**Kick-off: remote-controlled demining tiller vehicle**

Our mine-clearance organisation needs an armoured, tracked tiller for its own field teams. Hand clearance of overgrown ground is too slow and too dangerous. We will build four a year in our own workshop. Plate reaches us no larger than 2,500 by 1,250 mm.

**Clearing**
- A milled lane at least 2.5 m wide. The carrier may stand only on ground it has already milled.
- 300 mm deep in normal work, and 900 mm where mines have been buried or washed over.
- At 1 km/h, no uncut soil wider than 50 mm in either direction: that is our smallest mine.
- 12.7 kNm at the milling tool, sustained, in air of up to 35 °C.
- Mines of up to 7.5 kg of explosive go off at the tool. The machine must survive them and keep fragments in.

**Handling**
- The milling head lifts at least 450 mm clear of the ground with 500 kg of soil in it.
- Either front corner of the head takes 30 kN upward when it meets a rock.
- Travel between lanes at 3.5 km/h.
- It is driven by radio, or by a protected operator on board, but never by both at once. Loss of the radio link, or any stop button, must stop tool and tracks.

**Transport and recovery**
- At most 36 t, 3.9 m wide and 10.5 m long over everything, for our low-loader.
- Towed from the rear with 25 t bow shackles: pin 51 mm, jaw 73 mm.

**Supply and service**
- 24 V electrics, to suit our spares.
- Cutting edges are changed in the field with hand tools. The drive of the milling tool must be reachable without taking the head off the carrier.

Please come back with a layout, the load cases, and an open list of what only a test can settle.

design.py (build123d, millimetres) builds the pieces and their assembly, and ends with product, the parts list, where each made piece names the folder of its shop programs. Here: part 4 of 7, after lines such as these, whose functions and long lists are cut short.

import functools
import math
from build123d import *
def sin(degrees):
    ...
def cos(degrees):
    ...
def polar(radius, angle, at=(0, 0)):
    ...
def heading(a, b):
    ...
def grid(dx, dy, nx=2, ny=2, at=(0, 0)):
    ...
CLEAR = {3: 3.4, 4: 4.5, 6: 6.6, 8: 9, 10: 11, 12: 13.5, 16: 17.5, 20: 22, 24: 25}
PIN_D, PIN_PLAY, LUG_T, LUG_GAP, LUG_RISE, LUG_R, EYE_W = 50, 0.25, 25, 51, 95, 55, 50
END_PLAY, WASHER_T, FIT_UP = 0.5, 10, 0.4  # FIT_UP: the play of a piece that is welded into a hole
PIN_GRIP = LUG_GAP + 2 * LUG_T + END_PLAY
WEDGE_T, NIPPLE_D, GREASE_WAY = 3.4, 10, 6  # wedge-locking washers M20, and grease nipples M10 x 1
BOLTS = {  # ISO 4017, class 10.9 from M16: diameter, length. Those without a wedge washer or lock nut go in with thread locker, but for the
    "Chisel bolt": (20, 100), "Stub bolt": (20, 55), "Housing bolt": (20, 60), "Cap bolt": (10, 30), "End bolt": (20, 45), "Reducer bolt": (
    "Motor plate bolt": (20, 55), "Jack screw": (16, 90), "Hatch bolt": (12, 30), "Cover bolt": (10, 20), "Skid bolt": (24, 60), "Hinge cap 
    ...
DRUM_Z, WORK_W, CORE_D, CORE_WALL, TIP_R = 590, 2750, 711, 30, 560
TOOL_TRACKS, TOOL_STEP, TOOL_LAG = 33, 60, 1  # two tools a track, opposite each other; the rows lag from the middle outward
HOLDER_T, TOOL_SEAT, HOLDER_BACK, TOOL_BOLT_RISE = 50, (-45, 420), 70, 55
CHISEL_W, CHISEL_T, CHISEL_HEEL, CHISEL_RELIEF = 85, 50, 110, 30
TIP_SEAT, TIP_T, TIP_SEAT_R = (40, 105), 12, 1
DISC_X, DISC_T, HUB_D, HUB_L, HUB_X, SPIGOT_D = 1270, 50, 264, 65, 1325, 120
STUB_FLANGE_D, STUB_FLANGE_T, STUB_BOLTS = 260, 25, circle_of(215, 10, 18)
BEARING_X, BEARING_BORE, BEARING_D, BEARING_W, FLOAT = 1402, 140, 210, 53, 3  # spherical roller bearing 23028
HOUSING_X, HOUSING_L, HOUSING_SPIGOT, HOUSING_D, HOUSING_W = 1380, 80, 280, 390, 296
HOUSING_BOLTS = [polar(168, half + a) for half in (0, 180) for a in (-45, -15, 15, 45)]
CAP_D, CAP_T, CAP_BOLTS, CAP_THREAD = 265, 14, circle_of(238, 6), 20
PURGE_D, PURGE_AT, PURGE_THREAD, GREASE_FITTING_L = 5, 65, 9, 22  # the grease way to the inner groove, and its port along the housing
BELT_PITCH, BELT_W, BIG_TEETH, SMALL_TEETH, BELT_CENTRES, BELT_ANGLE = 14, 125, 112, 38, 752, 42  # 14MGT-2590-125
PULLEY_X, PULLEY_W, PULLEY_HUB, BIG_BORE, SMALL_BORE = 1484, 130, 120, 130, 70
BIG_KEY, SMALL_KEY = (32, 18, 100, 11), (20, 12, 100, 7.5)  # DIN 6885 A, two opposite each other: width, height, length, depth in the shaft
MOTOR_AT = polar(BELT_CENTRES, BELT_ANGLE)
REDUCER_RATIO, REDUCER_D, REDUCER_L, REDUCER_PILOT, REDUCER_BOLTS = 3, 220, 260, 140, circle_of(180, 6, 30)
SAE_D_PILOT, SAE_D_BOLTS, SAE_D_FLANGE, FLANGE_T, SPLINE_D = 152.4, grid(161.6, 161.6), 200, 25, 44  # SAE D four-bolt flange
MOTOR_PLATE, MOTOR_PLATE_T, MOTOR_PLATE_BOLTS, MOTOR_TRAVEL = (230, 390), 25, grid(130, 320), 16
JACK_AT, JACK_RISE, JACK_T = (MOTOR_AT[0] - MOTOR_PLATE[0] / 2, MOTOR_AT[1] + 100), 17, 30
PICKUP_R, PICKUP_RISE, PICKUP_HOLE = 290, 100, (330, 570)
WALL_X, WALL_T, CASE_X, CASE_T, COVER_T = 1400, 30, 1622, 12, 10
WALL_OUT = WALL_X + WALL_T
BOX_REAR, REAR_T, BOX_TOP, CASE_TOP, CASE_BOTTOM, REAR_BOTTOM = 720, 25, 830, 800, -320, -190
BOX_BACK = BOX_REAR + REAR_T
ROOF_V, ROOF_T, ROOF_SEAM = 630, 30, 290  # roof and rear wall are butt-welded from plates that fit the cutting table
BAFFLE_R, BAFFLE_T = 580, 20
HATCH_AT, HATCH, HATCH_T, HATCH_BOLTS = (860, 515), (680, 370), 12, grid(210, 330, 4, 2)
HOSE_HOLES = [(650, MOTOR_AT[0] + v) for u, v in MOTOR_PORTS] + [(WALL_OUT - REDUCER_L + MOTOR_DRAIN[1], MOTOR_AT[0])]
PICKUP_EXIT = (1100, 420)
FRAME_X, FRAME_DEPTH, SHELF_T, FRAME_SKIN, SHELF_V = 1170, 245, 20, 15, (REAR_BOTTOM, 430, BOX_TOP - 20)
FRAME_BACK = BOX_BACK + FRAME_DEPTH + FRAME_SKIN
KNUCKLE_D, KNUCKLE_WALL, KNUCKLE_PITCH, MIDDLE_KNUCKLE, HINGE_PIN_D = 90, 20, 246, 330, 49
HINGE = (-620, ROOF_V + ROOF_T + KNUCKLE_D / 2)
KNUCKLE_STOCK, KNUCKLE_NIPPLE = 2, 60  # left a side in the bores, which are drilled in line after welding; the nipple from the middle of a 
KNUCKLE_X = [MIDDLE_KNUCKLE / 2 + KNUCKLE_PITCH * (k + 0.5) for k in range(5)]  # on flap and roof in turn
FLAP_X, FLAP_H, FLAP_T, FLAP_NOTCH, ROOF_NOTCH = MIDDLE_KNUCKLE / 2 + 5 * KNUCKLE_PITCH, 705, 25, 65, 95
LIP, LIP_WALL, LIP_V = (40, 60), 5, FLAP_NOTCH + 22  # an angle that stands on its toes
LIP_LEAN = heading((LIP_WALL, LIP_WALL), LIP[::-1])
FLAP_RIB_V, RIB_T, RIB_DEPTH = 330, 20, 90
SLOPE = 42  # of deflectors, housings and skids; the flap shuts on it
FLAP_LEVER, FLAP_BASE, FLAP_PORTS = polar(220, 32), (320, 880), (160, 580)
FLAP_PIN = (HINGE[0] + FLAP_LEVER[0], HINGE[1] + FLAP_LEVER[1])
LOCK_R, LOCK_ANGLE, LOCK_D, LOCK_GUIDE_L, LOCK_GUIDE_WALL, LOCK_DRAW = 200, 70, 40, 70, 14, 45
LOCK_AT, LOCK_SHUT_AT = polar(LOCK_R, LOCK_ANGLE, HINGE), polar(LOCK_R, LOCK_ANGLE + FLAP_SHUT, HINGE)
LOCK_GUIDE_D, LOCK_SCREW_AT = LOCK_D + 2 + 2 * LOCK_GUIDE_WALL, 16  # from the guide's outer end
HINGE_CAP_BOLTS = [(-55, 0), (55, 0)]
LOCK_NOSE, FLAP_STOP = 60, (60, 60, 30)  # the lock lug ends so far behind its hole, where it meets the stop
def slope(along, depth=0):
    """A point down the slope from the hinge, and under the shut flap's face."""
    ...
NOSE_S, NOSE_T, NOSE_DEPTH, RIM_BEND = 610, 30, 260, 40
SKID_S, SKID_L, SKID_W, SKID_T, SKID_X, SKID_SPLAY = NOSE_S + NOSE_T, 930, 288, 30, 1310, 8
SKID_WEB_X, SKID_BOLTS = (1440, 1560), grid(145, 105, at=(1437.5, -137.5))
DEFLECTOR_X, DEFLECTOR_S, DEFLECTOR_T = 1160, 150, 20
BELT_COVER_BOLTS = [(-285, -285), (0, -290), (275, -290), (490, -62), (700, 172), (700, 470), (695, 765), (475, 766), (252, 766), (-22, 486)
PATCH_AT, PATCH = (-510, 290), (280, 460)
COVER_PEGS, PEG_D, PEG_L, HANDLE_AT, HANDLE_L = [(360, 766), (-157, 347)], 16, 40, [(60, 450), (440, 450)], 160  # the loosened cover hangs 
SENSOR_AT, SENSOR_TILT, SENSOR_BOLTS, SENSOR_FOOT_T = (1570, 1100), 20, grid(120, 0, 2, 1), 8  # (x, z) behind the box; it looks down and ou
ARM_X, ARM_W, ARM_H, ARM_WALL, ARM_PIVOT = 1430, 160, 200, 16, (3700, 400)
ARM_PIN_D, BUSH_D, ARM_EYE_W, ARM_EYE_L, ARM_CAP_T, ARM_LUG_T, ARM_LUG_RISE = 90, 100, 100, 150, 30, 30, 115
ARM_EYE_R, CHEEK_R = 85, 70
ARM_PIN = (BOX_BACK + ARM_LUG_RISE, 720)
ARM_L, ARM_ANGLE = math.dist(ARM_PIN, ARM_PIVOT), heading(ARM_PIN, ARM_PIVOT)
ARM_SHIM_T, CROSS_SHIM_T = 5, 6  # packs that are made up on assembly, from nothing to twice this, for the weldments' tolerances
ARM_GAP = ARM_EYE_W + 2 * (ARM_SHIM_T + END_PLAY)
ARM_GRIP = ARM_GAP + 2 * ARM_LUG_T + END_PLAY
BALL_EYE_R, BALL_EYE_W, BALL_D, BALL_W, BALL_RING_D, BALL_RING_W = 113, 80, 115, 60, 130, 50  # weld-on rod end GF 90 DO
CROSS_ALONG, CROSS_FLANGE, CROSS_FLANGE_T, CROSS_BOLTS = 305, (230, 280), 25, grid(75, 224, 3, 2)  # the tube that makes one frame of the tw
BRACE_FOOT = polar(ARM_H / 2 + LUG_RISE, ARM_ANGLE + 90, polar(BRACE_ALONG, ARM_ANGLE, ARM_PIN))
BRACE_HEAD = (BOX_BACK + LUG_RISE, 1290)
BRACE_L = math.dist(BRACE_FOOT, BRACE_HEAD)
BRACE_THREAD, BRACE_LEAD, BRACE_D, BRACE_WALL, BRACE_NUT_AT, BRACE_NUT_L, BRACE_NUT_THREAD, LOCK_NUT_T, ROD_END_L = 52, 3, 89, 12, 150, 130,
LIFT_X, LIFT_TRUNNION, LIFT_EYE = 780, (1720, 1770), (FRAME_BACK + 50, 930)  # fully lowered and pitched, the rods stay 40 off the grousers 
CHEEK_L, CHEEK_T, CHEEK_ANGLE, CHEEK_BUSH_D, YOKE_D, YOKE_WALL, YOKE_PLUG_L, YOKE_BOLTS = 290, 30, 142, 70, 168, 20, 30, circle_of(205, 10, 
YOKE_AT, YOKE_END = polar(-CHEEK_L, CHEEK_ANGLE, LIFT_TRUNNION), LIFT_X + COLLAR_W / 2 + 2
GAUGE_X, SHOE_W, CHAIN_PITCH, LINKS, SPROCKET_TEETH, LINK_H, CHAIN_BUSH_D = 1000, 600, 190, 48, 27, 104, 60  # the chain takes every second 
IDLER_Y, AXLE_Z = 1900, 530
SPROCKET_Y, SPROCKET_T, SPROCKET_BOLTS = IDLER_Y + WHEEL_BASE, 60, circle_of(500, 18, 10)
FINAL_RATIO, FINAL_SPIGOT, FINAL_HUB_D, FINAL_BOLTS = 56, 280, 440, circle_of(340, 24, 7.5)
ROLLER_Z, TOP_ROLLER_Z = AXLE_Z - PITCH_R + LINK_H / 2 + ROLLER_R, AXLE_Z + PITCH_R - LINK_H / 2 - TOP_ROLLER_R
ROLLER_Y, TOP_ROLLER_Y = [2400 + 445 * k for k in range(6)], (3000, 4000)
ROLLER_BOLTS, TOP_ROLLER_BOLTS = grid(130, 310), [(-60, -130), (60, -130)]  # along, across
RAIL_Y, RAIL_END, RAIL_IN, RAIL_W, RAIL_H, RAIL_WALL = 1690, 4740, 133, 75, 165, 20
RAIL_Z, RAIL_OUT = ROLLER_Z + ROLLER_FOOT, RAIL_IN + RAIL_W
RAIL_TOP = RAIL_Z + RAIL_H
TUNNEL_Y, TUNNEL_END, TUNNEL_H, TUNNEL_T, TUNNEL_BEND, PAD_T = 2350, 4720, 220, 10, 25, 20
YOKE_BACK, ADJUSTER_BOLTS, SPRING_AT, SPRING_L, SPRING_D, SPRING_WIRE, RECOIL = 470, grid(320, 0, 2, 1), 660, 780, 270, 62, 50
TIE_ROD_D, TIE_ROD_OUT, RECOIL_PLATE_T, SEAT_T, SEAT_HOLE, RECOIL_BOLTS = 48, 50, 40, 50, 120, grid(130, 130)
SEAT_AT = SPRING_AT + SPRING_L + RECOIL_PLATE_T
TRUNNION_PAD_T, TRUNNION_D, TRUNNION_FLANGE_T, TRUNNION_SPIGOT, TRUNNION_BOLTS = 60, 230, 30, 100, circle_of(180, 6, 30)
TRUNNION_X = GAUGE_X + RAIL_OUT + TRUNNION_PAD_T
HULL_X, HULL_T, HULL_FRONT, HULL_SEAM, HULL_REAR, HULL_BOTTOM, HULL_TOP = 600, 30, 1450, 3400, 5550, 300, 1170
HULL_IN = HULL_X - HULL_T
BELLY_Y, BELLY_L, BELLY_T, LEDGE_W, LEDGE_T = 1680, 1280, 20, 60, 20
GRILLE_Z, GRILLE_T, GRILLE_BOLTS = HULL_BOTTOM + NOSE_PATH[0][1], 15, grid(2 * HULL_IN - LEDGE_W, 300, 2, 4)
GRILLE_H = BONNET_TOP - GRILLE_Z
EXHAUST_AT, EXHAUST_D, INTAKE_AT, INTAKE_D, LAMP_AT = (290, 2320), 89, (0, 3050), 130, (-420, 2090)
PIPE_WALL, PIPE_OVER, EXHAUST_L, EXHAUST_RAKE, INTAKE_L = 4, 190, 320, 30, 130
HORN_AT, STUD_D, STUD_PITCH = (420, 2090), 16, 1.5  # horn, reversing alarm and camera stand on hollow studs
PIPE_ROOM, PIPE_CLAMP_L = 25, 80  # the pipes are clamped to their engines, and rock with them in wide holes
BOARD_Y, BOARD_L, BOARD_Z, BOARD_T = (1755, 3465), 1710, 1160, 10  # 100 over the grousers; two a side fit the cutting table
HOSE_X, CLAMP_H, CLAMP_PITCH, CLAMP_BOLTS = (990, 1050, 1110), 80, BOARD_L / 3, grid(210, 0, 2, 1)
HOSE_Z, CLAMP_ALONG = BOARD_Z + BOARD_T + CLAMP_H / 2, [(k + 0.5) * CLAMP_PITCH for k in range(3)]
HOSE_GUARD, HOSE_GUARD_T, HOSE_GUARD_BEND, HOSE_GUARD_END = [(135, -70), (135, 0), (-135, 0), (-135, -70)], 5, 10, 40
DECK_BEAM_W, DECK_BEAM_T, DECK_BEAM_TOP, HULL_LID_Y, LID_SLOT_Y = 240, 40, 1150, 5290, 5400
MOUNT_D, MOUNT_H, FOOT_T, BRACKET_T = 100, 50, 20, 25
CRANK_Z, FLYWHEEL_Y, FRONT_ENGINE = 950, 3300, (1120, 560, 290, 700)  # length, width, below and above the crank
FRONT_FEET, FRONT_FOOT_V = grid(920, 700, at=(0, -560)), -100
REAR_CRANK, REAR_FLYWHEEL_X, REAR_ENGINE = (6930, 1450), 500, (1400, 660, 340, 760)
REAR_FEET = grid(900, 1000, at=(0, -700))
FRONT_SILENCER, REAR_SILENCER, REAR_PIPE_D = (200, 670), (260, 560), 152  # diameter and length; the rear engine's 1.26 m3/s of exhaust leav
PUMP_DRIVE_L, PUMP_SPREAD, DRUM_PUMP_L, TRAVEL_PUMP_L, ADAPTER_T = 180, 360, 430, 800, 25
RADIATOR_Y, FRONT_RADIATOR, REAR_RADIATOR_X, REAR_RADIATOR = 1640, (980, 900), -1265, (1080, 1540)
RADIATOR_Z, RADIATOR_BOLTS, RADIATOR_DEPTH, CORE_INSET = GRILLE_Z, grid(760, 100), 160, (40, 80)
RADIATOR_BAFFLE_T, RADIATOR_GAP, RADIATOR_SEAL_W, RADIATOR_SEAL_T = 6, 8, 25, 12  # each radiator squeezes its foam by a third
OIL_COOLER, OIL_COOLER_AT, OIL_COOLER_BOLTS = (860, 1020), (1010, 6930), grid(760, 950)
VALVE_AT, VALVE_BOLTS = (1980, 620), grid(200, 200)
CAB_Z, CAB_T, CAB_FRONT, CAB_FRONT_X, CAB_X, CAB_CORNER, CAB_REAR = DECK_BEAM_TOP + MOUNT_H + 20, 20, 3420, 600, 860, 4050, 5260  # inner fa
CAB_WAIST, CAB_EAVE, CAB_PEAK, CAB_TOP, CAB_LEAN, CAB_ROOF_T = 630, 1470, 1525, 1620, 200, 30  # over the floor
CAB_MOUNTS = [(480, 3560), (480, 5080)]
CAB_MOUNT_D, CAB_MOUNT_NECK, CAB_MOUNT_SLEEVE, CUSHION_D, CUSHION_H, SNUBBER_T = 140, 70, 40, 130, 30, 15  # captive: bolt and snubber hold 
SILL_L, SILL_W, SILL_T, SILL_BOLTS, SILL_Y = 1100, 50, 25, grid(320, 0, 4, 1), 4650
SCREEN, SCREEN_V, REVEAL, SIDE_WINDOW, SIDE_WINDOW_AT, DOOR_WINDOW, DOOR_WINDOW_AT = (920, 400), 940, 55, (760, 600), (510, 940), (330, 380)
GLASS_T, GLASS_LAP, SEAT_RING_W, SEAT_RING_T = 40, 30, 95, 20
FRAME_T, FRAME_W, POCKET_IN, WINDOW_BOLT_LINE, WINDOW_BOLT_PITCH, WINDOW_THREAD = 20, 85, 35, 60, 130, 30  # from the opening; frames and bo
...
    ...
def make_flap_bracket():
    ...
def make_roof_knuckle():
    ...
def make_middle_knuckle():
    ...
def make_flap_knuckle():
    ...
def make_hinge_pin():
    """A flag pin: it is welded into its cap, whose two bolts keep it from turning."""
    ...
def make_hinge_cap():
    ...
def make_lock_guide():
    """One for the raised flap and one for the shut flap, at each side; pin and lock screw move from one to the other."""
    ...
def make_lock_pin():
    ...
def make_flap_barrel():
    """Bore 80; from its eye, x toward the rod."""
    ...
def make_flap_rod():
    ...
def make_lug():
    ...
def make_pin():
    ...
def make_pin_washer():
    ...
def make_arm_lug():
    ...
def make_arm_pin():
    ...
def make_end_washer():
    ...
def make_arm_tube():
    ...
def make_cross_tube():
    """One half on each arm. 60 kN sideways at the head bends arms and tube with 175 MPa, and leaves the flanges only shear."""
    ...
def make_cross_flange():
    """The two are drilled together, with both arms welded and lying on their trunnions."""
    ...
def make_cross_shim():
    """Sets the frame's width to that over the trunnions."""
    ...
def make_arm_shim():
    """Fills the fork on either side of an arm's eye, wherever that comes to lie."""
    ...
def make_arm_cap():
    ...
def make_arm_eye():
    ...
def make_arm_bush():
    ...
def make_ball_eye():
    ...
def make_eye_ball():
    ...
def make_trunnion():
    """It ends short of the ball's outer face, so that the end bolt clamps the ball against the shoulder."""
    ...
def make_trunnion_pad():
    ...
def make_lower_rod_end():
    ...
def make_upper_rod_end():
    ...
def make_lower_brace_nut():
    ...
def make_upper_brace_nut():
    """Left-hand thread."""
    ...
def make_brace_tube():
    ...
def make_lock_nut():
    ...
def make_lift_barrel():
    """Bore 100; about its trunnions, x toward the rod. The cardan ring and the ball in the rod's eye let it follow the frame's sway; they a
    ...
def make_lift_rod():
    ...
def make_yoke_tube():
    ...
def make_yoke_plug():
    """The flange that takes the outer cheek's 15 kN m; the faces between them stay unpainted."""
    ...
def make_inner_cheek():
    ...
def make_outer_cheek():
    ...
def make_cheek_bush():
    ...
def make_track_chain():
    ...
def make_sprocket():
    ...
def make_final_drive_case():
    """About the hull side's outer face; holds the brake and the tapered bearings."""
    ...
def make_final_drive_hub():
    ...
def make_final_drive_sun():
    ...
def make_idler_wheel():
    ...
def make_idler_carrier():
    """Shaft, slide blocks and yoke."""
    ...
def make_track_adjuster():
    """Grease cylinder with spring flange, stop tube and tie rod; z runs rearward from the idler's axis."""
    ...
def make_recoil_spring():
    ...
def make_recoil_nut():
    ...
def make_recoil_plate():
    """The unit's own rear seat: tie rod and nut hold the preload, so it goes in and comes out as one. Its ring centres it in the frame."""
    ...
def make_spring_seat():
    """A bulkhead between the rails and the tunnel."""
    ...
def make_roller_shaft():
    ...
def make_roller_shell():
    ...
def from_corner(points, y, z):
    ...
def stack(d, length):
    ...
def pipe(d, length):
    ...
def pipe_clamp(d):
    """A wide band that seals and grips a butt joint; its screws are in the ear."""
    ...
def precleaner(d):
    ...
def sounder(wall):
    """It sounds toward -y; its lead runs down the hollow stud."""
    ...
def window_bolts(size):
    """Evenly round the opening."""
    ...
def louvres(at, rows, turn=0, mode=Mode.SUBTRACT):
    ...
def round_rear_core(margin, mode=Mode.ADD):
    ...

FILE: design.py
@piece
def make_radiator_duct():
    """The wall that faces the rear radiator, from deck to roof."""
    with BuildPart() as part:
        with BuildSketch():
            Rectangle(DUCT_W, SKIN_H, align=FOOT)
            round_rear_core(0, Mode.SUBTRACT)
        extrude(amount=DUCT_T)
    return part.part


@piece
def make_duct_side():
    with BuildPart() as part:
        with BuildSketch():
            Rectangle(DUCT_DEPTH - DUCT_T, SKIN_H, align=CORNER)
        extrude(amount=DUCT_T)
    return part.part


@piece
def make_duct_seal():
    """Drawn at its free thickness."""
    with BuildPart() as part:
        with BuildSketch():
            round_rear_core(5 + RADIATOR_SEAL_W)
            round_rear_core(5, Mode.SUBTRACT)
        extrude(amount=RADIATOR_SEAL_T)
    return part.part

@piece
def make_rung():
    return u_bar(RUNG_RISE, RUNG_L)


@piece
def make_step():
    return u_bar(RUNG_PITCH - JOIST / 2, RUNG_L)


@piece
def make_rear_stack():
    return stack(REAR_PIPE_D, REAR_STACK_L)


@piece
def make_rear_intake():
    return pipe(REAR_PIPE_D, REAR_INTAKE_L)


@piece
def make_rear_precleaner():
    return precleaner(REAR_PIPE_D)


@piece
def make_rear_pipe_clamp():
    return pipe_clamp(REAR_PIPE_D)


@piece
def make_roof_panel():
    with BuildPart() as part:
        with BuildSketch():
            Rectangle(PANEL_W, REAR_L, align=FOOT)
            with Locations(ROOF_LID_AT):
                RectangleRounded(ROOF_LID[0] - 80, ROOF_LID[1] - 80, 30, mode=Mode.SUBTRACT)
        extrude(amount=SKIN_T)
        holes([(ROOF_LID_AT[0] + u, ROOF_LID_AT[1] + v) for u, v in ROOF_LID_BOLTS], 8)
    return part.part


@piece
def make_cooler_panel():
    """The right roof panel, over the oil cooler."""
    at = (OIL_COOLER_AT[0] - PANEL_W, OIL_COOLER_AT[1] - REAR_Y)
    with BuildPart() as part:
        add(make_roof_panel())
        with BuildSketch():
            louvres(at, 27, 90, Mode.ADD)
        extrude(amount=SKIN_T, mode=Mode.SUBTRACT)
        holes([(at[0] + u, at[1] + v) for u, v in OIL_COOLER_BOLTS], CLEAR[12])
    return part.part


@piece
def make_roof_lid():
    with BuildPart() as part:
        with BuildSketch():
            RectangleRounded(*ROOF_LID, 30)
        extrude(amount=SKIN_T)
        holes(ROOF_LID_BOLTS, CLEAR[8])
        holes([(FILLER_X - PANEL_W - ROOF_LID_AT[0], 0)], FILLER_HOLE)
    return part.part


@piece
def make_stack_panel():
    with BuildPart() as part:
        with BuildSketch():
            Rectangle(PANEL_W, REAR_L, align=FOOT)
        extrude(amount=SKIN_T)
        holes(from_corner([REAR_EXHAUST, REAR_INTAKE], 0, REAR_Y), REAR_PIPE_D + 2 * PIPE_ROOM)
        holes(from_corner([CAMERA_AT, ALARM_AT], 0, REAR_Y), STUD_D)
    return part.part


@piece
def make_rear_camera():
    """It looks along y and down; its lead runs down the hollow stud."""
    head = Plane((0, 45, 130), (1, 0, 0), (0, cos(CAMERA_TILT), -sin(CAMERA_TILT)))
    with BuildPart() as part:
        boss(MIDDLE, STUD_D, -SKIN_T, 0)
        boss(MIDDLE, 26, 0, 150)
        with Locations(head):
            Box(70, 60, 100)
        boss(MIDDLE, 36, 50, 58, head)  # lens
    return part.part


@piece
def make_reversing_alarm():
    return sounder(SKIN_T)


@piece
def make_roof_bow():
    with BuildPart() as part:
        with BuildSketch():
            box_section(BOW, BOW, BOW_WALL)
        extrude(amount=(REAR_L - SKIN_T - TANK_WALL_T) / 2, both=True)
        holes(MIDDLE, 8, Plane.YZ)  # vent
    return part.part


@piece
def make_hem():
    with BuildPart() as part:
        with BuildSketch():
            Rectangle(2 * REAR_X, HEM_W)
        extrude(amount=HEM_T)
        holes(HEM_BOLTS, CLEAR[10])
    return part.part


TANK_LOWER = [(TANK_T - TANK[1] / 2, 0), (TANK[1] / 2, 0), (TANK[1] / 2, TANK[2] - TANK_T)]
TANK_UPPER = [(-u, TANK[2] - v) for u, v in TANK_LOWER]


def tank_lower(side, outlets, thread):
    """Floor and rear wall."""
    with BuildPart() as part:
        with BuildSketch():
            bent(TANK_LOWER, TANK_T, TANK_BEND)
        extrude(amount=TANK[0])
        holes([(TANK_OUTLET[1], TANK[0] / 2 + x) for x in outlets], thread + 5, Plane.YZ)
        holes([(0, TANK[0] / 2 + side * SUMP_X)], PORT_THREAD + 5, Plane.XZ)
    return part.part


def tank_upper(side, ports, outlet=None):
    """Top and front wall. ports: the places and sizes of the holes in the top, beside those for level sensor and filler."""
    with BuildPart() as part:
        with BuildSketch():
            bent(TANK_UPPER, TANK_T, TANK_BEND)
        extrude(amount=TANK[0])
        for (x, y), d in (((TANK_PORTS[0], 0), PORT_THREAD + 5), ((side * (FILLER_X - TANK_AT[0]), 0), EXHAUST_D - 2 * PIPE_WALL), *ports):
            holes([(y, TANK[0] / 2 + x)], d, Plane.XZ)
        if outlet:
            holes([(outlet[1], TANK[0] / 2 + outlet[0])], OIL_THREAD + 5, Plane.YZ)
    return part.part


@piece
def make_tank_lower():
    return tank_lower(-1, TANK_OUTLET[:1], PORT_THREAD)


@piece
def make_tank_upper():
    return tank_upper(-1, [((TANK_PORTS[1], 0), PORT_THREAD + 5)])


@piece
def make_oil_tank_lower():
    return tank_lower(1, OIL_OUTLETS, OIL_THREAD)


@piece
def make_oil_tank_upper():
    return tank_upper(1, [(CASE_DRAIN_AT, OIL_THREAD + 5), (FILTER_AT, FILTER_BOWL[0] + 16)], OIL_FRONT_OUTLET)


@piece
def make_tank_end():
    with BuildPart() as part:
        with BuildSketch():
            RectangleRounded(TANK[1] + 12, TANK[2] + 12, 8)
        extrude(amount=TANK_T)
    return part.part


@piece
def make_open_tank_end():
    with BuildPart() as part:
        add(make_tank_end())
        holes([(0, TANK_COVER_V - TANK[2] / 2)], TANK_COVER_HOLE + 10)
    return part.part


def tank_flange(d, bore, t, bolts, thread):
    """Welded on inside and outside; the tank's wall shuts its tapped holes."""
    with BuildPart() as part:
        with BuildSketch():
            tube_section(d, (d - bore) / 2)
        extrude(amount=t)
        holes(bolts, thread)
    return part.part


@piece
def make_cover_ring():
    return tank_flange(TANK_COVER_D, TANK_COVER_HOLE, TANK_RING_T, TANK_COVER_BOLTS, 10)


@piece
def make_filter_ring():
    return tank_flange(FILTER_FLANGE[0], FILTER_BOWL[0] + 6, BOSS_L, FILTER_BOLTS, 12)


@piece
def make_tank_cover():
    with BuildPart() as part:
        with BuildSketch():
            Circle(TANK_COVER_D / 2)
        extrude(amount=COVER_T)
        holes(TANK_COVER_BOLTS, CLEAR[10])
    return part.part


@piece
def make_tank_baffle():
    """From the tank's outer end; the notches let both sides drain."""
    length, height = TANK_BAFFLE
    with BuildPart() as part:
        with BuildSketch():
            contour((0, 0, 30), (0, height), (-length, height), (-length, 0))
            with Locations((SUMP_X - TANK[0] / 2, 0)):
                Circle(20, mode=Mode.SUBTRACT)
        extrude(amount=TANK_T)
    return part.part


@piece
def make_tank_foot():
    with BuildPart() as part:
        with BuildSketch():
            Rectangle(60, TANK[1] + 90)
        extrude(amount=TANK_FOOT_T)
        holes([(0, v) for u, v in TANK_BOLTS if u > 0], CLEAR[10])
    return part.part


def port_boss(thread, d):
    with BuildPart() as part:
        with BuildSketch(Plane.XZ):
            contour((thread / 2, -BOSS_L), (d / 2, -BOSS_L, 1), (d / 2, 0, 2), (thread / 2, 0))
        revolve(axis=Axis.Z)
    return part.part


@piece
def make_tank_boss():
    return port_boss(PORT_THREAD, 70)


@piece
def make_oil_boss():
    return port_boss(OIL_THREAD, 100)


@piece
def make_filler_neck():
    return pipe(EXHAUST_D, NECK_L)


@piece
def make_filler_cap():
    with BuildPart() as part:
        with BuildSketch(Plane.XZ):
            contour((0, 0), ((EXHAUST_D + FIT_UP) / 2, 0), ((EXHAUST_D + FIT_UP) / 2, -25), (49, -25), (49, 0), (55, 0), (55, 25, 8), (0, 25))
        revolve(axis=Axis.Z)
    return part.part


def port_unit(d, length, thread=PORT_THREAD):
    """Screws into an ISO 6149 port, and seals with its own O-ring."""
    with BuildPart() as part:
        boss(MIDDLE, thread, -19, 0)
        with BuildSketch():
            RegularPolygon(thread / 2 + 2.5, 6, major_radius=False)
        extrude(amount=14)
        boss(MIDDLE, d, 14, length)
    return part.part


@piece
def make_hose_adapter():
    return port_unit(28, ADAPTER_L)


def ball_valve(d, length, thread, tail):
    """Drawn open, with its lever along the flow."""
    stem = 0.6 * length
    with BuildPart() as part:
        add(port_unit(tail, length, thread))
        boss(MIDDLE, d, 14, 0.75 * length)
        boss([(0, stem)], d / 4, 0, d / 2 + 12, UPWARD)
        block((-d / 8, d / 8), (d / 2 + 12, d / 2 + 16), (stem - d / 8, length))
    return part.part


@piece
def make_suction_valve():
    return ball_valve(84, SUCTION_VALVE_L, OIL_THREAD, OIL_THREAD)


@piece
def make_ball_valve():
    return ball_valve(38, BALL_VALVE_L, PORT_THREAD, 28)


@piece
def make_level_sensor():
    return port_unit(45, 60)


@piece
def make_return_filter():
    """From its flange, which has its own O-ring. The element comes out upward, through the roof's lid."""
    with BuildPart() as part:
        boss(MIDDLE, FILTER_FLANGE[0], 0, FILTER_FLANGE[1])
        boss(MIDDLE, FILTER_HEAD[0], FILTER_FLANGE[1], FILTER_HEAD[1])
        boss(MIDDLE, FILTER_BOWL[0], -FILTER_BOWL[1], 0)
        boss(MIDDLE, 100, -DIP, -FILTER_BOWL[1])  # down pipe
        boss(MIDDLE, 150, -DIP - 100, -DIP + 100)  # perforated diffuser
        holes(FILTER_BOLTS, CLEAR[12])
    return part.part


@piece
def make_drain_header():
    """Takes every case drain into the tank, past cooler and filter."""
    with BuildPart() as part:
        add(port_unit(*CASE_DRAIN, OIL_THREAD))
        with BuildSketch():
            tube_section(54, 2)
        extrude(amount=-DIP)
    return part.part


@piece
def make_battery():
    with BuildPart() as part:
        Box(*BATTERY, align=STANDING)
        boss(grid(0, BATTERY[1] - 70, 1, 2, at=(-50, 0)), 18, BATTERY[2], BATTERY[2] + 18)  # poles
    return part.part


@piece
def make_battery_tray():
    with BuildPart() as part:
        with BuildSketch():
            RectangleRounded(280, 780, 15)
            with Locations(TRAY_PLACES):
                Rectangle(BATTERY[0] + 1, BATTERY[1] + 1, mode=Mode.SUBTRACT)
        extrude(amount=DECK_T)
        holes([(u, y) for x, y in TRAY_PLACES for u, v in BATTERY_BOLTS], 10)
    return part.part


@piece
def make_battery_spacer():
    """Takes the bolt's force past the battery's case."""
    with BuildPart() as part:
        with BuildSketch():
            tube_section(SPACER_D, SPACER_WALL)
        extrude(amount=BATTERY[2] - DECK_T)
    return part.part


@piece
def make_battery_strap():
    with BuildPart() as part:
        with BuildSketch():
            RectangleRounded(255, 40, 8)
        extrude(amount=STRAP_T)
        holes(BATTERY_BOLTS, CLEAR[10])
    return part.part


@piece
def make_fuse_box():
    with BuildPart() as part:
        block((-125, 125), (-70, 70), (0, 4))
        block((-100, 100), (-70, 70), (4, 70))
        holes(FUSE_BOX_BOLTS, CLEAR[6])
    return part.part


@piece
def make_isolator():
    with BuildPart() as part:
        with BuildSketch():
            RectangleRounded(100, 100, 10)
        extrude(amount=4)
        boss(MIDDLE, ISOLATOR_HOLE - 2, 35 - ISOLATOR_DEPTH, 0)
        boss(ISOLATOR_STUDS, 12, -ISOLATOR_DEPTH, 35 - ISOLATOR_DEPTH)
        boss(MIDDLE, 56, 4, 30)
        block((-40, 40), (-8, 8), (30, 55))
        holes(ISOLATOR_BOLTS, CLEAR[6])
    return part.part


# ================================================================ Places
FLIP, ENDWISE = Rot(180, 0, 0), Location(Plane.YZ)


def aimed(origin, x_dir, z_dir):
    return Location(Plane(origin, x_dir, z_dir))


def across(x, y, z, turn=0):
    """The piece's x rearward, y up and z to the right, then turned about that z."""
    return aimed((x, y, z), (0, 1, 0), (1, 0, 0)) * Rot(0, 0, turn)


def facing(x, y, z):
    """The piece's x to the right, y up and z forward."""
    return aimed((x, y, z), (1, 0, 0), (0, -1, 0))


def backing(x, y, z):
    return aimed((x, y, z), (-1, 0, 0), (0, 1, 0))


def on_head(x, at=(0, 0), turn=0):
    return across(x, at[0], DRUM_Z + at[1], turn)


def on_slope(x, along, depth):
    y, v = slope(along, depth)
    return aimed((x, y, DRUM_Z + v), (1, 0, 0), (0, -sin(SLOPE), cos(SLOPE)))


def spots(places, points, z=0, flip=False):
    """Places on a hole pattern."""
    return [place * Pos(u, v, z) * (FLIP if flip else Pos()) for place in places for u, v in points]


def sides(places, t=None):
    """Places on the right, then their mirror images. A plate of thickness t is turned over; any other piece is symmetric about its own XZ plane."""
    def left(v):
        return Vector(-v.X, v.Y, v.Z)
    planes = [Plane(place) for place in places]
    return [*places, *(aimed(left(p.origin + p.z_dir * (t or 0)), left(p.x_dir), left(p.z_dir) * (1 if t is None else -1)) for p in planes)]


def fork(place, t=LUG_T, gap=LUG_GAP):
    return [place * Pos(0, 0, z) for z in (gap / 2, -gap / 2 - t)]


def copies(part, places):
    return [place * part for place in places]


if __name__ == "__main__":
    tool_pitch = (WORK_W - CHISEL_W) / (TOOL_TRACKS - 1)
    tools = [on_head(k * tool_pitch, turn=half + (k + 1) % 3 * TOOL_STEP + (abs(k) + 3) * TOOL_LAG) for k in range(-(TOOL_TRACKS // 2), TOOL_TRACKS // 2 + 1) for half in (0, 180)]
    chisels = spots(tools, [TOOL_SEAT])
    chisel_washers = [p * Pos(-HOLDER_BACK, TOOL_BOLT_RISE) * Rot(0, -90, 0) for p in chisels]
    stubs, pulleys = (sides([on_head(x)]) for x in (HUB_X, PULLEY_X))
    housings = [place * Rot(0, 0, turn) for place, turn in zip(sides([on_head(HOUSING_X)]), (0, 180))]  # both with the grease port up
    grease_fittings, remote_nipples = [p * backing(0, HOUSING_W / 2, PURGE_AT) for p in housings], sides([Pos((WALL_OUT + CASE_X) / 2, 0, DRUM_Z + CASE_TOP)])
    reducers = sides([on_head(WALL_OUT, MOTOR_AT, 90)])
    drum_motors, motor_pulleys = spots(reducers, MIDDLE, -REDUCER_L), spots(reducers, MIDDLE, PULLEY_X - WALL_OUT)
    motor_plate = on_head(WALL_OUT, MOTOR_AT)
    jack = aimed((WALL_OUT, JACK_AT[0] - 25, DRUM_Z + JACK_AT[1]), (0, 0, -1), (0, -1, 0))
    pickup = on_head(WALL_OUT, polar(PICKUP_R, BELT_ANGLE), BELT_ANGLE) * ENDWISE
    roof, roof_top = Pos(0, HINGE[0], DRUM_Z + ROOF_V), DRUM_Z + ROOF_V + ROOF_T
    nose = on_slope(0, NOSE_S, 0) * Rot(90, 0, 0)
    flap_back, flap_z = HINGE[0] - KNUCKLE_D / 2, DRUM_Z + HINGE[1]
    hinge_cap, lock = on_head(WALL_OUT, HINGE, SLOPE), on_head(WALL_OUT + LOCK_GUIDE_L, LOCK_AT, 90)
    flap_knuckles = [on_head(x, HINGE) for x in KNUCKLE_X[::2]]
    depth_sensors = sides([aimed((SENSOR_AT[0], BOX_BACK, SENSOR_AT[1]), (sin(SENSOR_TILT), 0, -cos(SENSOR_TILT)), (0, 1, 0))])
    flap_barrel, lift_barrels = on_head(0, FLAP_BASE, heading(FLAP_BASE, FLAP_PIN)), sides([across(LIFT_X, *LIFT_TRUNNION, heading(LIFT_TRUNNION, LIFT_EYE))], 0)
    arm, strut = across(ARM_X, *ARM_PIN, ARM_ANGLE), across(JOIST_X[0], *STRUT_FOOT, heading(STRUT_FOOT, STRUT_HEAD))
    arm_eye, ball_eye, cross_flange = arm * Pos(0, 0, ARM_EYE_W / 2) * Rot(0, 180, 0), arm * Pos(ARM_L, 0), arm * Pos(CROSS_ALONG, 0, CROSS_SHIM_T / 2 - ARM_X)
    arm_pins, trunnions = sides([across(ARM_X + ARM_GAP / 2 + ARM_LUG_T, *ARM_PIN) * FLIP]), sides([across(TRUNNION_X, *ARM_PIVOT)])
    brace_foot, brace_head = across(ARM_X, *BRACE_FOOT, heading(BRACE_FOOT, BRACE_HEAD)), across(ARM_X, *BRACE_HEAD, heading(BRACE_HEAD, BRACE_FOOT))
    platform_pin = (STRUT_FOOT[0], PLATFORM_Z)
    lift_eye = across(LIFT_X, *LIFT_EYE)
    lugs = [across(ARM_X, *BRACE_HEAD), across(ARM_X, *BRACE_FOOT, ARM_ANGLE + 90), across(JOIST_X[0], *platform_pin), across(JOIST_X[0], *STRUT_FOOT), across(JOIST_X[0], *STRUT_HEAD, -90)]
    pins = spots([on_head(0, FLAP_PIN), on_head(0, FLAP_BASE), *sides([lift_eye, *lugs[:2], *(lug * FLIP for lug in lugs[2:])])], MIDDLE, -LUG_GAP / 2 - LUG_T)
    ends = [*spots(motor_pulleys, MIDDLE, PULLEY_HUB), *spots(arm_pins, MIDDLE, ARM_GRIP), *sides([across(ARM_X + BALL_W / 2, *ARM_PIVOT)])]
    end_locks = spots(ends + spots(pulleys, MIDDLE, PULLEY_HUB), MIDDLE, WASHER_T)
    cheeks = [across(x, *YOKE_AT, CHEEK_ANGLE) for x in (2 * LIFT_X - YOKE_END - CHEEK_T, YOKE_END)]
    nipples = [arm_eye * backing(0, ARM_EYE_R + 1, ARM_EYE_W / 2), ball_eye * backing(0, BALL_EYE_R, 0), *(p * Pos(CHEEK_L + CHEEK_R, 0, CHEEK_T / 2) * ENDWISE for p in cheeks),
               *(p * Pos(KNUCKLE_D / 2, 0, KNUCKLE_NIPPLE) * ENDWISE for p in flap_knuckles)]
    tracks, recoils = sides([across(GAUGE_X, IDLER_Y, AXLE_Z)], 0), [backing(x, IDLER_Y, AXLE_Z) for x in (GAUGE_X, -GAUGE_X)]
    finals, travel_motors = sides([across(HULL_X, SPROCKET_Y, AXLE_Z)]), sides([across(HULL_IN, SPROCKET_Y, AXLE_Z, 90)])
    rollers, top_rollers = sides([across(GAUGE_X, y, ROLLER_Z) for y in ROLLER_Y], 0), sides([across(GAUGE_X, y, TOP_ROLLER_Z, 90) for y in TOP_ROLLER_Y])
    pads = sides([Pos(GAUGE_X + TOP_ROLLER_BOLTS[0][1], y, RAIL_TOP + TUNNEL_H) for y in TOP_ROLLER_Y])
    rail_z, guide_y = RAIL_Z + RAIL_H / 2, (RAIL_Y + TUNNEL_Y) / 2
    bellies = [Pos(0, BELLY_Y + (k + 0.5) * BELLY_L, HULL_BOTTOM) for k in range(3)]
    grille, valve = facing(0, HULL_FRONT + GRILLE_T, GRILLE_Z + GRILLE_H / 2), aimed((HULL_IN, *VALVE_AT), (0, -1, 0), (-1, 0, 0))
    clamps, guard_top = sides([Pos(HOSE_X[1], y + u, BOARD_Z + BOARD_T) for y in BOARD_Y for u in CLAMP_ALONG]), BOARD_Z + BOARD_T + CLAMP_H + HOSE_GUARD_T
    front_engine, rear_engine = Pos(0, FLYWHEEL_Y, CRANK_Z), Pos(REAR_FLYWHEEL_X, *REAR_CRANK) * Rot(0, 0, -90)
    front_radiator, rear_radiator = Pos(0, RADIATOR_Y, RADIATOR_Z), Pos(REAR_RADIATOR_X, REAR_CRANK[0], DECK_Z) * Rot(0, 0, -90)
    drum_pumps = spots([rear_engine], grid(PUMP_SPREAD, 0, 2, 1, at=(0, PUMP_DRIVE_L)))
    front_mounts, rear_mounts = spots([front_engine], FRONT_FEET, FRONT_FOOT_V - MOUNT_H), spots([rear_engine], REAR_FEET, DECK_Z - REAR_CRANK[1])
    front_pipes = [Pos(*at, CRANK_Z + FRONT_ENGINE[3] + PIPE_OVER) for at in (EXHAUST_AT, INTAKE_AT)]
    rear_pipes = [Pos(*at, REAR_CRANK[1] + REAR_ENGINE[3] + PIPE_OVER) for at in (REAR_EXHAUST, REAR_INTAKE)]
    cab_mounts = sides([Pos(x, y, DECK_BEAM_TOP) for x, y in CAB_MOUNTS])
    snubbers = spots(cab_mounts, MIDDLE, -DECK_BEAM_T - CUSHION_H - SNUBBER_T)
    glands = sides([Pos(*at, CAB_Z - CAB_T) * FLIP for at in GLAND_AT])
    door_way = heading((CAB_FRONT_X, CAB_FRONT), (CAB_X, CAB_CORNER))
    door_wall = aimed((CAB_FRONT_X, CAB_FRONT, CAB_Z), (cos(door_way), sin(door_way), 0), (sin(door_way), -cos(door_way), 0))
    door_hinges, latches = [door_wall * Pos(DOOR_HINGE[0], v, DOOR_HINGE[1]) * Rot(-90, 0, 0) for v in DOOR_HINGE_V], sides([door_wall * Pos(*LATCH_AT, DOOR_IN)])
    upper_back = aimed((0, CAB_REAR - CAB_LEAN / 2, CAB_Z + (CAB_WAIST + CAB_EAVE - CAB_T) / 2), (-1, 0, 0), (0, CAB_EAVE - CAB_T - CAB_WAIST, CAB_LEAN))
    screens = [backing(0, CAB_FRONT + SEAT_RING_T, CAB_Z + SCREEN_V), upper_back * FLIP]
    side_windows = sides([across(CAB_X, CAB_CORNER + SIDE_WINDOW_AT[0], CAB_Z + SIDE_WINDOW_AT[1]) * FLIP])
    door_windows = sides([door_wall * Pos(*DOOR_WINDOW_AT, DOOR_IN - DOOR_SEAT_T) * FLIP])
    window_screws = [p for panes, size in ((screens, SCREEN), (side_windows, SIDE_WINDOW), (door_windows, DOOR_WINDOW)) for p in spots(panes, window_bolts(size), GLAZING_T + FRAME_T)]
    sills = [Pos(0, CAB_FRONT + SILL_W / 2, CAB_Z), Pos(0, CAB_REAR - SILL_W / 2, CAB_Z), *sides([Pos(CAB_X - SILL_W / 2, SILL_Y, CAB_Z) * Rot(0, 0, 90)])]
    cab_top = CAB_Z + CAB_TOP
    consoles = [Pos(x, CONSOLE_AT[1], CAB_Z + CONSOLE_H + PANEL_T) for x in (CONSOLE_AT[0], -CONSOLE_AT[0])]
    joysticks, controller, (safety_unit, receiver) = spots(consoles, [(0, JOYSTICK_V)]), Pos(0, CONTROLLER_Y, CAB_Z), (Pos(x, DEVICE_AT[1], CAB_Z) for x in (DEVICE_AT[0], -DEVICE_AT[0]))
    (cab_stop, display), (reset, mode_key), aerial = spots(consoles, [(0, BUTTON_V)]), spots(consoles, [SWITCH_AT]), Pos(0, AERIAL_Y, cab_top + CAB_ROOF_T)
    switch_panel = facing(PANEL_W, REAR_Y + REAR_L, DECK_Z)
    fuse_box, service_side = switch_panel * Pos(*FUSE_BOX_AT, SKIN_T), across(REAR_X, REAR_Y + SKIN_T, DECK_Z)
    isolator, switch_plate = switch_panel * Pos(*ISOLATOR_AT) * FLIP, switch_panel * Pos(*REAR_STOP_AT) * FLIP
    rear_stop = switch_plate * Pos(0, 0, PANEL_T)
    switches, tank_panels = [cab_stop, reset, mode_key, rear_stop], sides([service_side * Pos(*TANK_PANEL_AT)])
    duct = across(SKIN_T - REAR_X + DUCT_DEPTH - DUCT_T, REAR_CRANK[0], DECK_Z)
    oil_cooler = backing(OIL_COOLER_AT[0], OIL_COOLER_AT[1] - OIL_COOLER[1] / 2, REAR_TOP - SKIN_T - RADIATOR_DEPTH / 2) * Rot(0, 0, 180)
    roof_panels = sides([Pos(PANEL_W, REAR_Y, REAR_TOP - SKIN_T)], SKIN_T)
    service_panels = sides(spots([service_side], SIDE_SERVICE_AT)) + spots([backing(x, REAR_Y + REAR_L, DECK_Z) for x in (0, -PANEL_W)], REAR_SERVICE_AT)
    rungs = [across(LADDER_X - RUNG_L / 2, REAR_Y + REAR_L if k else PLATFORM_Y + PLATFORM_L, PLATFORM_Z + k * RUNG_PITCH) for k in range(RUNGS)]
    hems = [Pos(0, y, DECK_Z) for y in (REAR_Y - HEM_W / 2, REAR_Y + REAR_L + HEM_W / 2)]
    tanks = [Pos(x, TANK_AT[1], DECK_Z + TANK_FOOT_T) for x in (TANK_AT[0], -TANK_AT[0])]  # oil on the right, fuel on the left
    level_ports, fuel_return_port = spots(tanks, [(TANK_PORTS[0], 0)], TANK[2] + BOSS_L), tanks[1] * Pos(TANK_PORTS[1], 0, TANK[2] + BOSS_L)
    return_filter, drain_header = spots(tanks[:1], [FILTER_AT, CASE_DRAIN_AT], TANK[2] + BOSS_L)
    sumps = sides([tanks[0] * Pos(SUMP_X, 0, -BOSS_L) * FLIP])
    cover_rings = sides([tanks[0] * across(TANK[0] / 2 + TANK_T, 0, TANK_COVER_V)])
    necks = sides([Pos(FILLER_X, TANK_AT[1], DECK_Z + TANK_FOOT_T + TANK[2])])
    fuel_port = tanks[1] * backing(TANK_OUTLET[0], TANK[1] / 2 + BOSS_L, TANK_OUTLET[1])
    oil_ports = [*(tanks[0] * backing(x, TANK[1] / 2 + BOSS_L, TANK_OUTLET[1]) for x in OIL_OUTLETS), tanks[0] * facing(OIL_FRONT_OUTLET[0], -TANK[1] / 2 - BOSS_L, OIL_FRONT_OUTLET[1])]
    roof_lid = Pos(PANEL_W + ROOF_LID_AT[0], REAR_Y + ROOF_LID_AT[1], REAR_TOP)
    lead_holes = [sides([Pos(*PICKUP_EXIT, roof_top + HATCH_T)]), sides([on_head(WALL_OUT, PICKUP_HOLE)])]
    batteries = [Pos(x, y, DECK_Z) for x, y in BATTERY_AT]

    assembly = Compound(children=[
        # Drum
        on_head(0) * make_drum_tube(),  # Drum tube-1
        *copies(make_drum_disc(), sides([on_head(DISC_X)])),  # Drum disc
        *copies(make_drum_hub(), stubs),  # Drum hub
        *copies(make_wrap_ring(), sides([on_head(DISC_X + DISC_T)])),  # Wrap ring
        *copies(make_balance_weight(), sides([on_head(DISC_X + DISC_T, turn=turn) for turn in (90, 270)])),  # Balance weight
        *copies(make_tool_holder(), spots(tools, MIDDLE, -HOLDER_T / 2)),  # Tool holder
        *copies(make_chisel(), chisels),  # Chisel
        *copies(make_chisel_tip(), spots(chisels, [TIP_SEAT])),  # Chisel tip
        *copies(make_chisel_washer(), chisel_washers),  # Chisel washer

        *copies(bolt("Chisel bolt"), spots(chisel_washers, MIDDLE, WEDGE_T)),  # Chisel bolt
        *copies(make_stub_shaft(), stubs),  # Stub shaft
        *copies(bolt("Stub bolt"), spots(stubs, STUB_BOLTS, STUB_FLANGE_T)),  # Stub bolt
        *copies(make_labyrinth_ring(), spots(stubs, MIDDLE, STUB_FLANGE_T)),  # Labyrinth ring
        *copies(make_bearing_housing(), housings),  # Bearing housing
        *copies(bolt("Housing bolt"), spots(housings, HOUSING_BOLTS, HOUSING_L)),  # Housing bolt
        *copies(make_grease_fitting(), grease_fittings),  # Grease fitting
        *copies(make_remote_nipple(), remote_nipples),  # Remote nipple
        *copies(make_shaft_seal(), spots(housings, MIDDLE, 2) + spots(housings, MIDDLE, HOUSING_L - 1)),  # Shaft seal
        *copies(make_bearing_outer(), sides([on_head(BEARING_X)])),  # Bearing outer
        *copies(make_bearing_inner(), sides([on_head(BEARING_X)])),  # Bearing inner
        *copies(make_locating_ring(), [on_head(BEARING_X - FLOAT), on_head(BEARING_X + BEARING_W)]),  # Locating ring
        *copies(make_bearing_cap(), spots(housings, MIDDLE, HOUSING_L)),  # Bearing cap
        *copies(bolt("Cap bolt"), spots(housings, CAP_BOLTS, HOUSING_L + CAP_T)),  # Cap bolt
        *copies(make_pulley_spacer(), sides([on_head(BEARING_X + BEARING_W)])),  # Pulley spacer
        # Drum drive
        *copies(make_drum_key(), spots([p * Rot(0, 0, turn) for p in pulleys for turn in (0, 180)], [(BIG_BORE / 2 - BIG_KEY[3], 0)], PULLEY_HUB / 2)),  # Drum key
        *copies(make_drum_pulley(), pulleys),  # Drum pulley
        *copies(make_pulley_retainer(), spots(pulleys, MIDDLE, PULLEY_HUB)),  # Pulley retainer
        *copies(make_toothed_belt(), sides([on_head(PULLEY_X + PULLEY_W / 2, turn=BELT_ANGLE)], 0)),  # Toothed belt
        *copies(make_motor_plate(), sides([motor_plate], MOTOR_PLATE_T)),  # Motor plate
        *copies(make_slot_washer(), sides(spots([motor_plate], MOTOR_PLATE_BOLTS, MOTOR_PLATE_T))),  # Slot washer
        *copies(bolt("Motor plate bolt"), sides(spots([motor_plate], MOTOR_PLATE_BOLTS, MOTOR_PLATE_T + 3))),  # Motor plate bolt
        *copies(make_jack_block(), sides([jack], JACK_T)),  # Jack block
        *copies(bolt("Jack screw"), sides([jack * Pos(0, JACK_RISE, BOLTS["Jack screw"][1] - 25)])),  # Jack screw
        *copies(make_jack_nut(), sides([jack * Pos(0, JACK_RISE, JACK_T)])),  # Jack nut
        *copies(make_reducer_case(), reducers),  # Reducer case
        *copies(make_reducer_output(), reducers),  # Reducer output
        *copies(make_reducer_sun(), drum_motors),  # Reducer sun
        *copies(bolt("Reducer bolt"), spots(reducers, REDUCER_BOLTS, MOTOR_PLATE_T)),  # Reducer bolt
        *copies(make_motor_case(), drum_motors + travel_motors),  # Motor case
        *copies(make_motor_shaft(), drum_motors + travel_motors),  # Motor shaft
        *copies(bolt("Flange bolt"), spots(drum_motors + travel_motors, SAE_D_BOLTS, -FLANGE_T, True) + spots([p * Location(UPWARD) for p in drum_pumps], SAE_D_BOLTS, FLANGE_T)),  # Flange bolt
        *copies(make_motor_key(), spots([p * Rot(0, 0, turn) for p in motor_pulleys for turn in (0, 180)], [(SMALL_BORE / 2 - SMALL_KEY[3], 0)], PULLEY_HUB / 2)),  # Motor key
        *copies(make_motor_pulley(), motor_pulleys),  # Motor pulley
        *copies(make_end_washer(), ends),  # End washer
        *copies(make_wedge_washer(), end_locks),  # Wedge washer
        *copies(bolt("End bolt"), spots(end_locks, MIDDLE, WEDGE_T)),  # End bolt
        pickup * make_pickup_bracket(),  # Pickup bracket-1
        pickup * Pos(0, PICKUP_RISE, 12) * make_speed_pickup(),  # Speed pickup-1
        # Box
        *copies(make_box_side(), sides([on_head(WALL_X)], WALL_T)),  # Box side
        *copies(make_lock_ear(), sides([on_head(WALL_X, LOCK_AT)], WALL_T)),  # Lock ear
        *copies(make_flap_stop(), sides([on_head(WALL_X - FLAP_STOP[2], (LOCK_AT[0] + LOCK_NOSE, LOCK_AT[1]))], FLAP_STOP[2])),  # Flap stop
        roof * make_middle_roof(),  # Middle roof-1
        *copies(make_outer_roof(), sides([roof], ROOF_T)),  # Outer roof
        *copies(make_hatch(), sides([Pos(*HATCH_AT, roof_top)], HATCH_T)),  # Hatch
        *copies(bolt("Hatch bolt"), sides(spots([Pos(*HATCH_AT, roof_top)], HATCH_BOLTS, HATCH_T))),  # Hatch bolt
        *copies(make_hose_grommet(), sides([Pos(x, y, roof_top + HATCH_T) for x, y in HOSE_HOLES])),  # Hose grommet
        *copies(grommet("Lead grommet"), [right for right, left in lead_holes]),  # Lead grommet
        *copies(grommet("Blind grommet"), [left for right, left in lead_holes]),  # Blind grommet
        *copies(make_rear_wall(), sides([facing(0, BOX_BACK, DRUM_Z + REAR_BOTTOM)], REAR_T)),  # Rear wall
        *copies(make_depth_sensor(), depth_sensors),  # Depth sensor
        *copies(bolt("Sensor bolt"), spots(depth_sensors, SENSOR_BOLTS, SENSOR_FOOT_T)),  # Sensor bolt
        on_head(0, polar(BAFFLE_R, 45), -45) * make_baffle(),  # Baffle-1
        *copies(make_frame_shelf(), [Pos(0, BOX_BACK, DRUM_Z + v) for v in SHELF_V]),  # Frame shelf
        *copies(make_lower_web(), sides([on_head(FRAME_X - SHELF_T, (BOX_BACK, SHELF_V[0] + SHELF_T))], SHELF_T)),  # Lower web
        *copies(make_lift_web(), sides(fork(lift_eye), LUG_T)),  # Lift web
        *copies(make_upper_web(), sides([on_head(x, (BOX_BACK, SHELF_V[1] + SHELF_T)) for x in (LIFT_X - SHELF_T / 2, FRAME_X - SHELF_T)], SHELF_T)),  # Upper web
        facing(0, FRAME_BACK, DRUM_Z + SHELF_V[0] + SHELF_T) * make_lower_back(),  # Lower back-1
        facing(0, FRAME_BACK, DRUM_Z + SHELF_V[1] + SHELF_T) * make_upper_back(),  # Upper back-1
        *copies(make_lower_side_back(), sides([facing((LIFT_X + LUG_GAP / 2 + LUG_T + FRAME_X - SHELF_T) / 2, FRAME_BACK, DRUM_Z + SHELF_V[0] + SHELF_T)], FRAME_SKIN)),  # Lower side back
        *copies(make_upper_side_back(), sides([facing((LIFT_X + FRAME_X - SHELF_T / 2) / 2, FRAME_BACK, DRUM_Z + SHELF_V[1] + SHELF_T)], FRAME_SKIN)),  # Upper side back
        *copies(make_upper_rim(), sides([on_head(WALL_OUT)], CASE_X - WALL_OUT)),  # Upper rim
        *copies(make_lower_rim(), sides([on_head(WALL_OUT)], CASE_X - WALL_OUT)),  # Lower rim
        *copies(make_case_wall(), sides([on_head(CASE_X)], CASE_T)),  # Case wall
        *copies(make_belt_cover(), sides([on_head(CASE_X + CASE_T)], COVER_T)),  # Belt cover
        *copies(make_cover_handle(), sides([Pos(CASE_X + CASE_T + COVER_T, y, DRUM_Z + v - HANDLE_L / 2) for y, v in HANDLE_AT])),  # Cover handle
        *copies(make_cover_peg(), sides(spots([on_head(CASE_X + CASE_T)], COVER_PEGS))),  # Cover peg
        *copies(bolt("Cover bolt"), sides(spots([on_head(CASE_X + CASE_T)], BELT_COVER_BOLTS, COVER_T))),  # Cover bolt
        *copies(make_side_patch(), sides([on_head(CASE_X + CASE_T, PATCH_AT)], CASE_T)),  # Side patch
        *copies(make_nose_plate(), sides([nose], NOSE_T)),  # Nose plate
        *copies(make_deflector(), sides([on_slope(WALL_X, DEFLECTOR_S, DEFLECTOR_T)], DEFLECTOR_T)),  # Deflector
        *copies(make_deflector_gusset(), sides([on_slope(WALL_X, DEFLECTOR_S + 100, DEFLECTOR_T) * Rot(90, 0, 0)], RIB_T)),  # Deflector gusset
        # Skids
        on_slope(SKID_X + SKID_W / 2, SKID_S, SKID_T) * Rot(0, 0, SKID_SPLAY) * make_right_skid(),  # Right skid-1
        on_slope(-SKID_X - SKID_W / 2, SKID_S, SKID_T) * Rot(0, 0, -SKID_SPLAY) * make_left_skid(),  # Left skid-1
        *copies(make_skid_flange(), sides([nose * Pos(0, 0, NOSE_T)], NOSE_T)),  # Skid flange
        *copies(make_skid_web(), sides([on_head(x, slope(SKID_S + NOSE_T, SKID_T), SLOPE) for x in SKID_WEB_X], RIB_T)),  # Skid web
        *copies(bolt("Skid bolt"), sides(spots([nose], SKID_BOLTS, 2 * NOSE_T))),  # Skid bolt
        # Flap
        facing(0, flap_back, flap_z) * make_flap_plate(),  # Flap plate-1
        *copies(make_hinge_strap(), sides([facing(x, flap_back, flap_z) for x in KNUCKLE_X[::2]], FLAP_T)),  # Hinge strap
        across(0, flap_back - FLAP_T - LIP[0] * cos(LIP_LEAN) - LIP_WALL * sin(LIP_LEAN), flap_z + LIP_V, -LIP_LEAN) * make_flap_lip(),  # Flap lip-1
        *copies(make_flap_rib(), sides([Pos(0, flap_back, flap_z + FLAP_RIB_V)], RIB_T)),  # Flap rib
        across(0, flap_back, flap_z + FLAP_H - RIB_T) * make_flap_rail(),  # Flap rail-1
        *copies(make_lower_gusset(), sides([on_head(x - RIB_T / 2, HINGE) for x in KNUCKLE_X[::2]], RIB_T)),  # Lower gusset
        *copies(make_upper_gusset(), sides([across(x - RIB_T / 2, flap_back, flap_z + FLAP_RIB_V + RIB_T) for x in KNUCKLE_X[::2]], RIB_T)),  # Upper gusset
        *copies(make_lock_lug(), sides([on_head(FLAP_X - LUG_T, HINGE)], LUG_T)),  # Lock lug
        *copies(make_flap_lug(), fork(on_head(0, FLAP_PIN))),  # Flap lug
        *copies(make_flap_bracket(), fork(on_head(0, FLAP_BASE, 90))),  # Flap bracket
        *copies(make_flap_knuckle(), sides(flap_knuckles)),  # Flap knuckle
        *copies(make_roof_knuckle(), sides([on_head(x, HINGE) for x in KNUCKLE_X[1::2]])),  # Roof knuckle
        on_head(0, HINGE) * make_middle_knuckle(),  # Middle knuckle-1
        *copies(make_hinge_pin(), sides([on_head(END_PLAY / 2, HINGE)])),  # Hinge pin
        *copies(make_hinge_cap(), sides([hinge_cap])),  # Hinge cap
        *copies(bolt("Hinge cap bolt"), sides(spots([hinge_cap], HINGE_CAP_BOLTS, WASHER_T))),  # Hinge cap bolt
        *copies(make_lock_guide(), sides([on_head(WALL_OUT, at, 90) for at in (LOCK_AT, LOCK_SHUT_AT)])),  # Lock guide
        *copies(make_lock_pin(), sides([lock])),  # Lock pin
        *copies(bolt("Lock screw"), sides([lock * Pos(LOCK_GUIDE_D / 2, 0, -LOCK_SCREW_AT) * ENDWISE])),  # Lock screw
        flap_barrel * make_flap_barrel(),  # Flap barrel-1
        on_head(0, FLAP_PIN, heading(FLAP_PIN, FLAP_BASE)) * make_flap_rod(),  # Flap rod-1
        # Push arms, braces and lift
        *copies(make_lug(), sides([p for lug in lugs for p in fork(lug)], LUG_T)),  # Lug
        *copies(make_pin(), pins),  # Pin
        *copies(make_pin_washer(), spots(pins, MIDDLE, PIN_GRIP)),  # Pin washer
        *copies(bolt("Pin bolt"), spots(pins, MIDDLE, PIN_GRIP + WASHER_T)),  # Pin bolt
        *copies(make_arm_lug(), sides(fork(across(ARM_X, *ARM_PIN), ARM_LUG_T, ARM_GAP), ARM_LUG_T)),  # Arm lug
        *copies(make_arm_pin(), arm_pins),  # Arm pin
        *copies(make_arm_shim(), sides(fork(across(ARM_X, *ARM_PIN), ARM_SHIM_T, ARM_GAP - 2 * ARM_SHIM_T), ARM_SHIM_T)),  # Arm shim
        *copies(make_arm_tube(), sides([arm * Pos(ARM_EYE_L + ARM_CAP_T, 0)], 0)),  # Arm tube
        *copies(make_arm_cap(), sides([arm * Pos(u, 0) * ENDWISE for u in (ARM_EYE_L, ARM_L - ARM_EYE_L - ARM_CAP_T)], ARM_CAP_T)),  # Arm cap
        *copies(make_arm_eye(), sides([arm_eye], ARM_EYE_W)),  # Arm eye
        *copies(make_arm_bush(), sides([arm_eye], ARM_EYE_W)),  # Arm bush
        *copies(make_ball_eye(), sides([ball_eye], 0)),  # Ball eye
        *copies(make_eye_ball(), sides([ball_eye])),  # Eye ball
        *copies(make_cross_tube(), sides([cross_flange * Pos(0, 0, CROSS_FLANGE_T)])),  # Cross tube
        *copies(make_cross_flange(), sides([cross_flange])),  # Cross flange
        cross_flange * Pos(0, 0, -CROSS_SHIM_T) * make_cross_shim(),  # Cross shim-1
        *copies(bolt("Frame bolt"), spots([cross_flange], CROSS_BOLTS, CROSS_FLANGE_T)),  # Frame bolt
        *copies(make_frame_nut(), spots([cross_flange], CROSS_BOLTS, -CROSS_SHIM_T - CROSS_FLANGE_T, True)),  # Frame nut
        *copies(make_trunnion_pad(), trunnions),  # Trunnion pad
        *copies(make_trunnion(), trunnions),  # Trunnion
        *copies(bolt("Trunnion bolt"), spots(trunnions, TRUNNION_BOLTS, TRUNNION_FLANGE_T)),  # Trunnion bolt
        *copies(make_lower_rod_end(), sides([brace_foot], 0)),  # Lower rod end
        *copies(make_upper_rod_end(), sides([brace_head], 0)),  # Upper rod end
        *copies(make_lower_brace_nut(), sides([brace_foot * Pos(BRACE_NUT_AT, 0) * ENDWISE])),  # Lower brace nut
        *copies(make_upper_brace_nut(), sides([brace_head * Pos(BRACE_NUT_AT, 0) * ENDWISE])),  # Upper brace nut
        *copies(make_brace_tube(), sides([brace_foot * Pos(BRACE_L / 2, 0) * ENDWISE])),  # Brace tube
        *copies(make_lock_nut(), sides([brace_foot * Pos(BRACE_NUT_AT - LOCK_NUT_T, 0) * ENDWISE])),  # Lock nut
        *copies(make_lift_barrel(), lift_barrels),  # Lift barrel
        *copies(make_lift_rod(), sides([across(LIFT_X, *LIFT_EYE, heading(LIFT_EYE, LIFT_TRUNNION))], 0)),  # Lift rod
        across(0, *YOKE_AT) * make_yoke_tube(),  # Yoke tube-1
        *copies(make_yoke_plug(), sides(cheeks[1:])),  # Yoke plug
        *copies(make_inner_cheek(), sides(cheeks[:1], CHEEK_T)),  # Inner cheek
        *copies(make_outer_cheek(), sides(cheeks[1:], CHEEK_T)),  # Outer cheek
        *copies(make_cheek_bush(), sides(spots(cheeks, [(CHEEK_L, 0)]))),  # Cheek bush
        *copies(bolt("Cheek bolt"), sides(spots(cheeks[1:], YOKE_BOLTS, CHEEK_T))),  # Cheek bolt
        *copies(make_grease_nipple(), sides(nipples)),  # Grease nipple
        # Undercarriage
        *copies(make_track_chain(), tracks),  # Track chain
        *copies(make_sprocket(), sides([across(GAUGE_X - SPROCKET_T / 2, SPROCKET_Y, AXLE_Z)], SPROCKET_T)),  # Sprocket
        *copies(bolt("Sprocket bolt"), spots(finals, SPROCKET_BOLTS, GAUGE_X + SPROCKET_T / 2 - HULL_X)),  # Sprocket bolt
        *copies(make_final_drive_case(), finals),  # Final drive case
        *copies(make_final_drive_hub(), finals),  # Final drive hub
        *copies(make_final_drive_sun(), travel_motors),  # Final drive sun
        *copies(bolt("Final drive bolt"), spots(finals, FINAL_BOLTS, -HULL_T, True)),  # Final drive bolt
        *copies(make_idler_wheel(), tracks),  # Idler wheel
        *copies(make_idler_carrier(), tracks),  # Idler carrier
        *copies(make_track_adjuster(), recoils),  # Track adjuster
        *copies(bolt("Adjuster bolt"), spots(recoils, ADJUSTER_BOLTS, YOKE_BACK + 30)),  # Adjuster bolt
        *copies(make_recoil_spring(), spots(recoils, MIDDLE, SPRING_AT)),  # Recoil spring
        *copies(make_recoil_plate(), spots(recoils, MIDDLE, SEAT_AT)),  # Recoil plate
        *copies(make_spring_seat(), spots(recoils, MIDDLE, SEAT_AT)),  # Spring seat
        *copies(bolt("Recoil bolt"), spots(recoils, RECOIL_BOLTS, SEAT_AT + SEAT_T)),  # Recoil bolt
        *copies(make_recoil_nut(), spots(recoils, MIDDLE, SEAT_AT)),  # Recoil nut
        *copies(make_roller_shaft(), rollers),  # Roller shaft
        *copies(make_roller_shell(), rollers),  # Roller shell
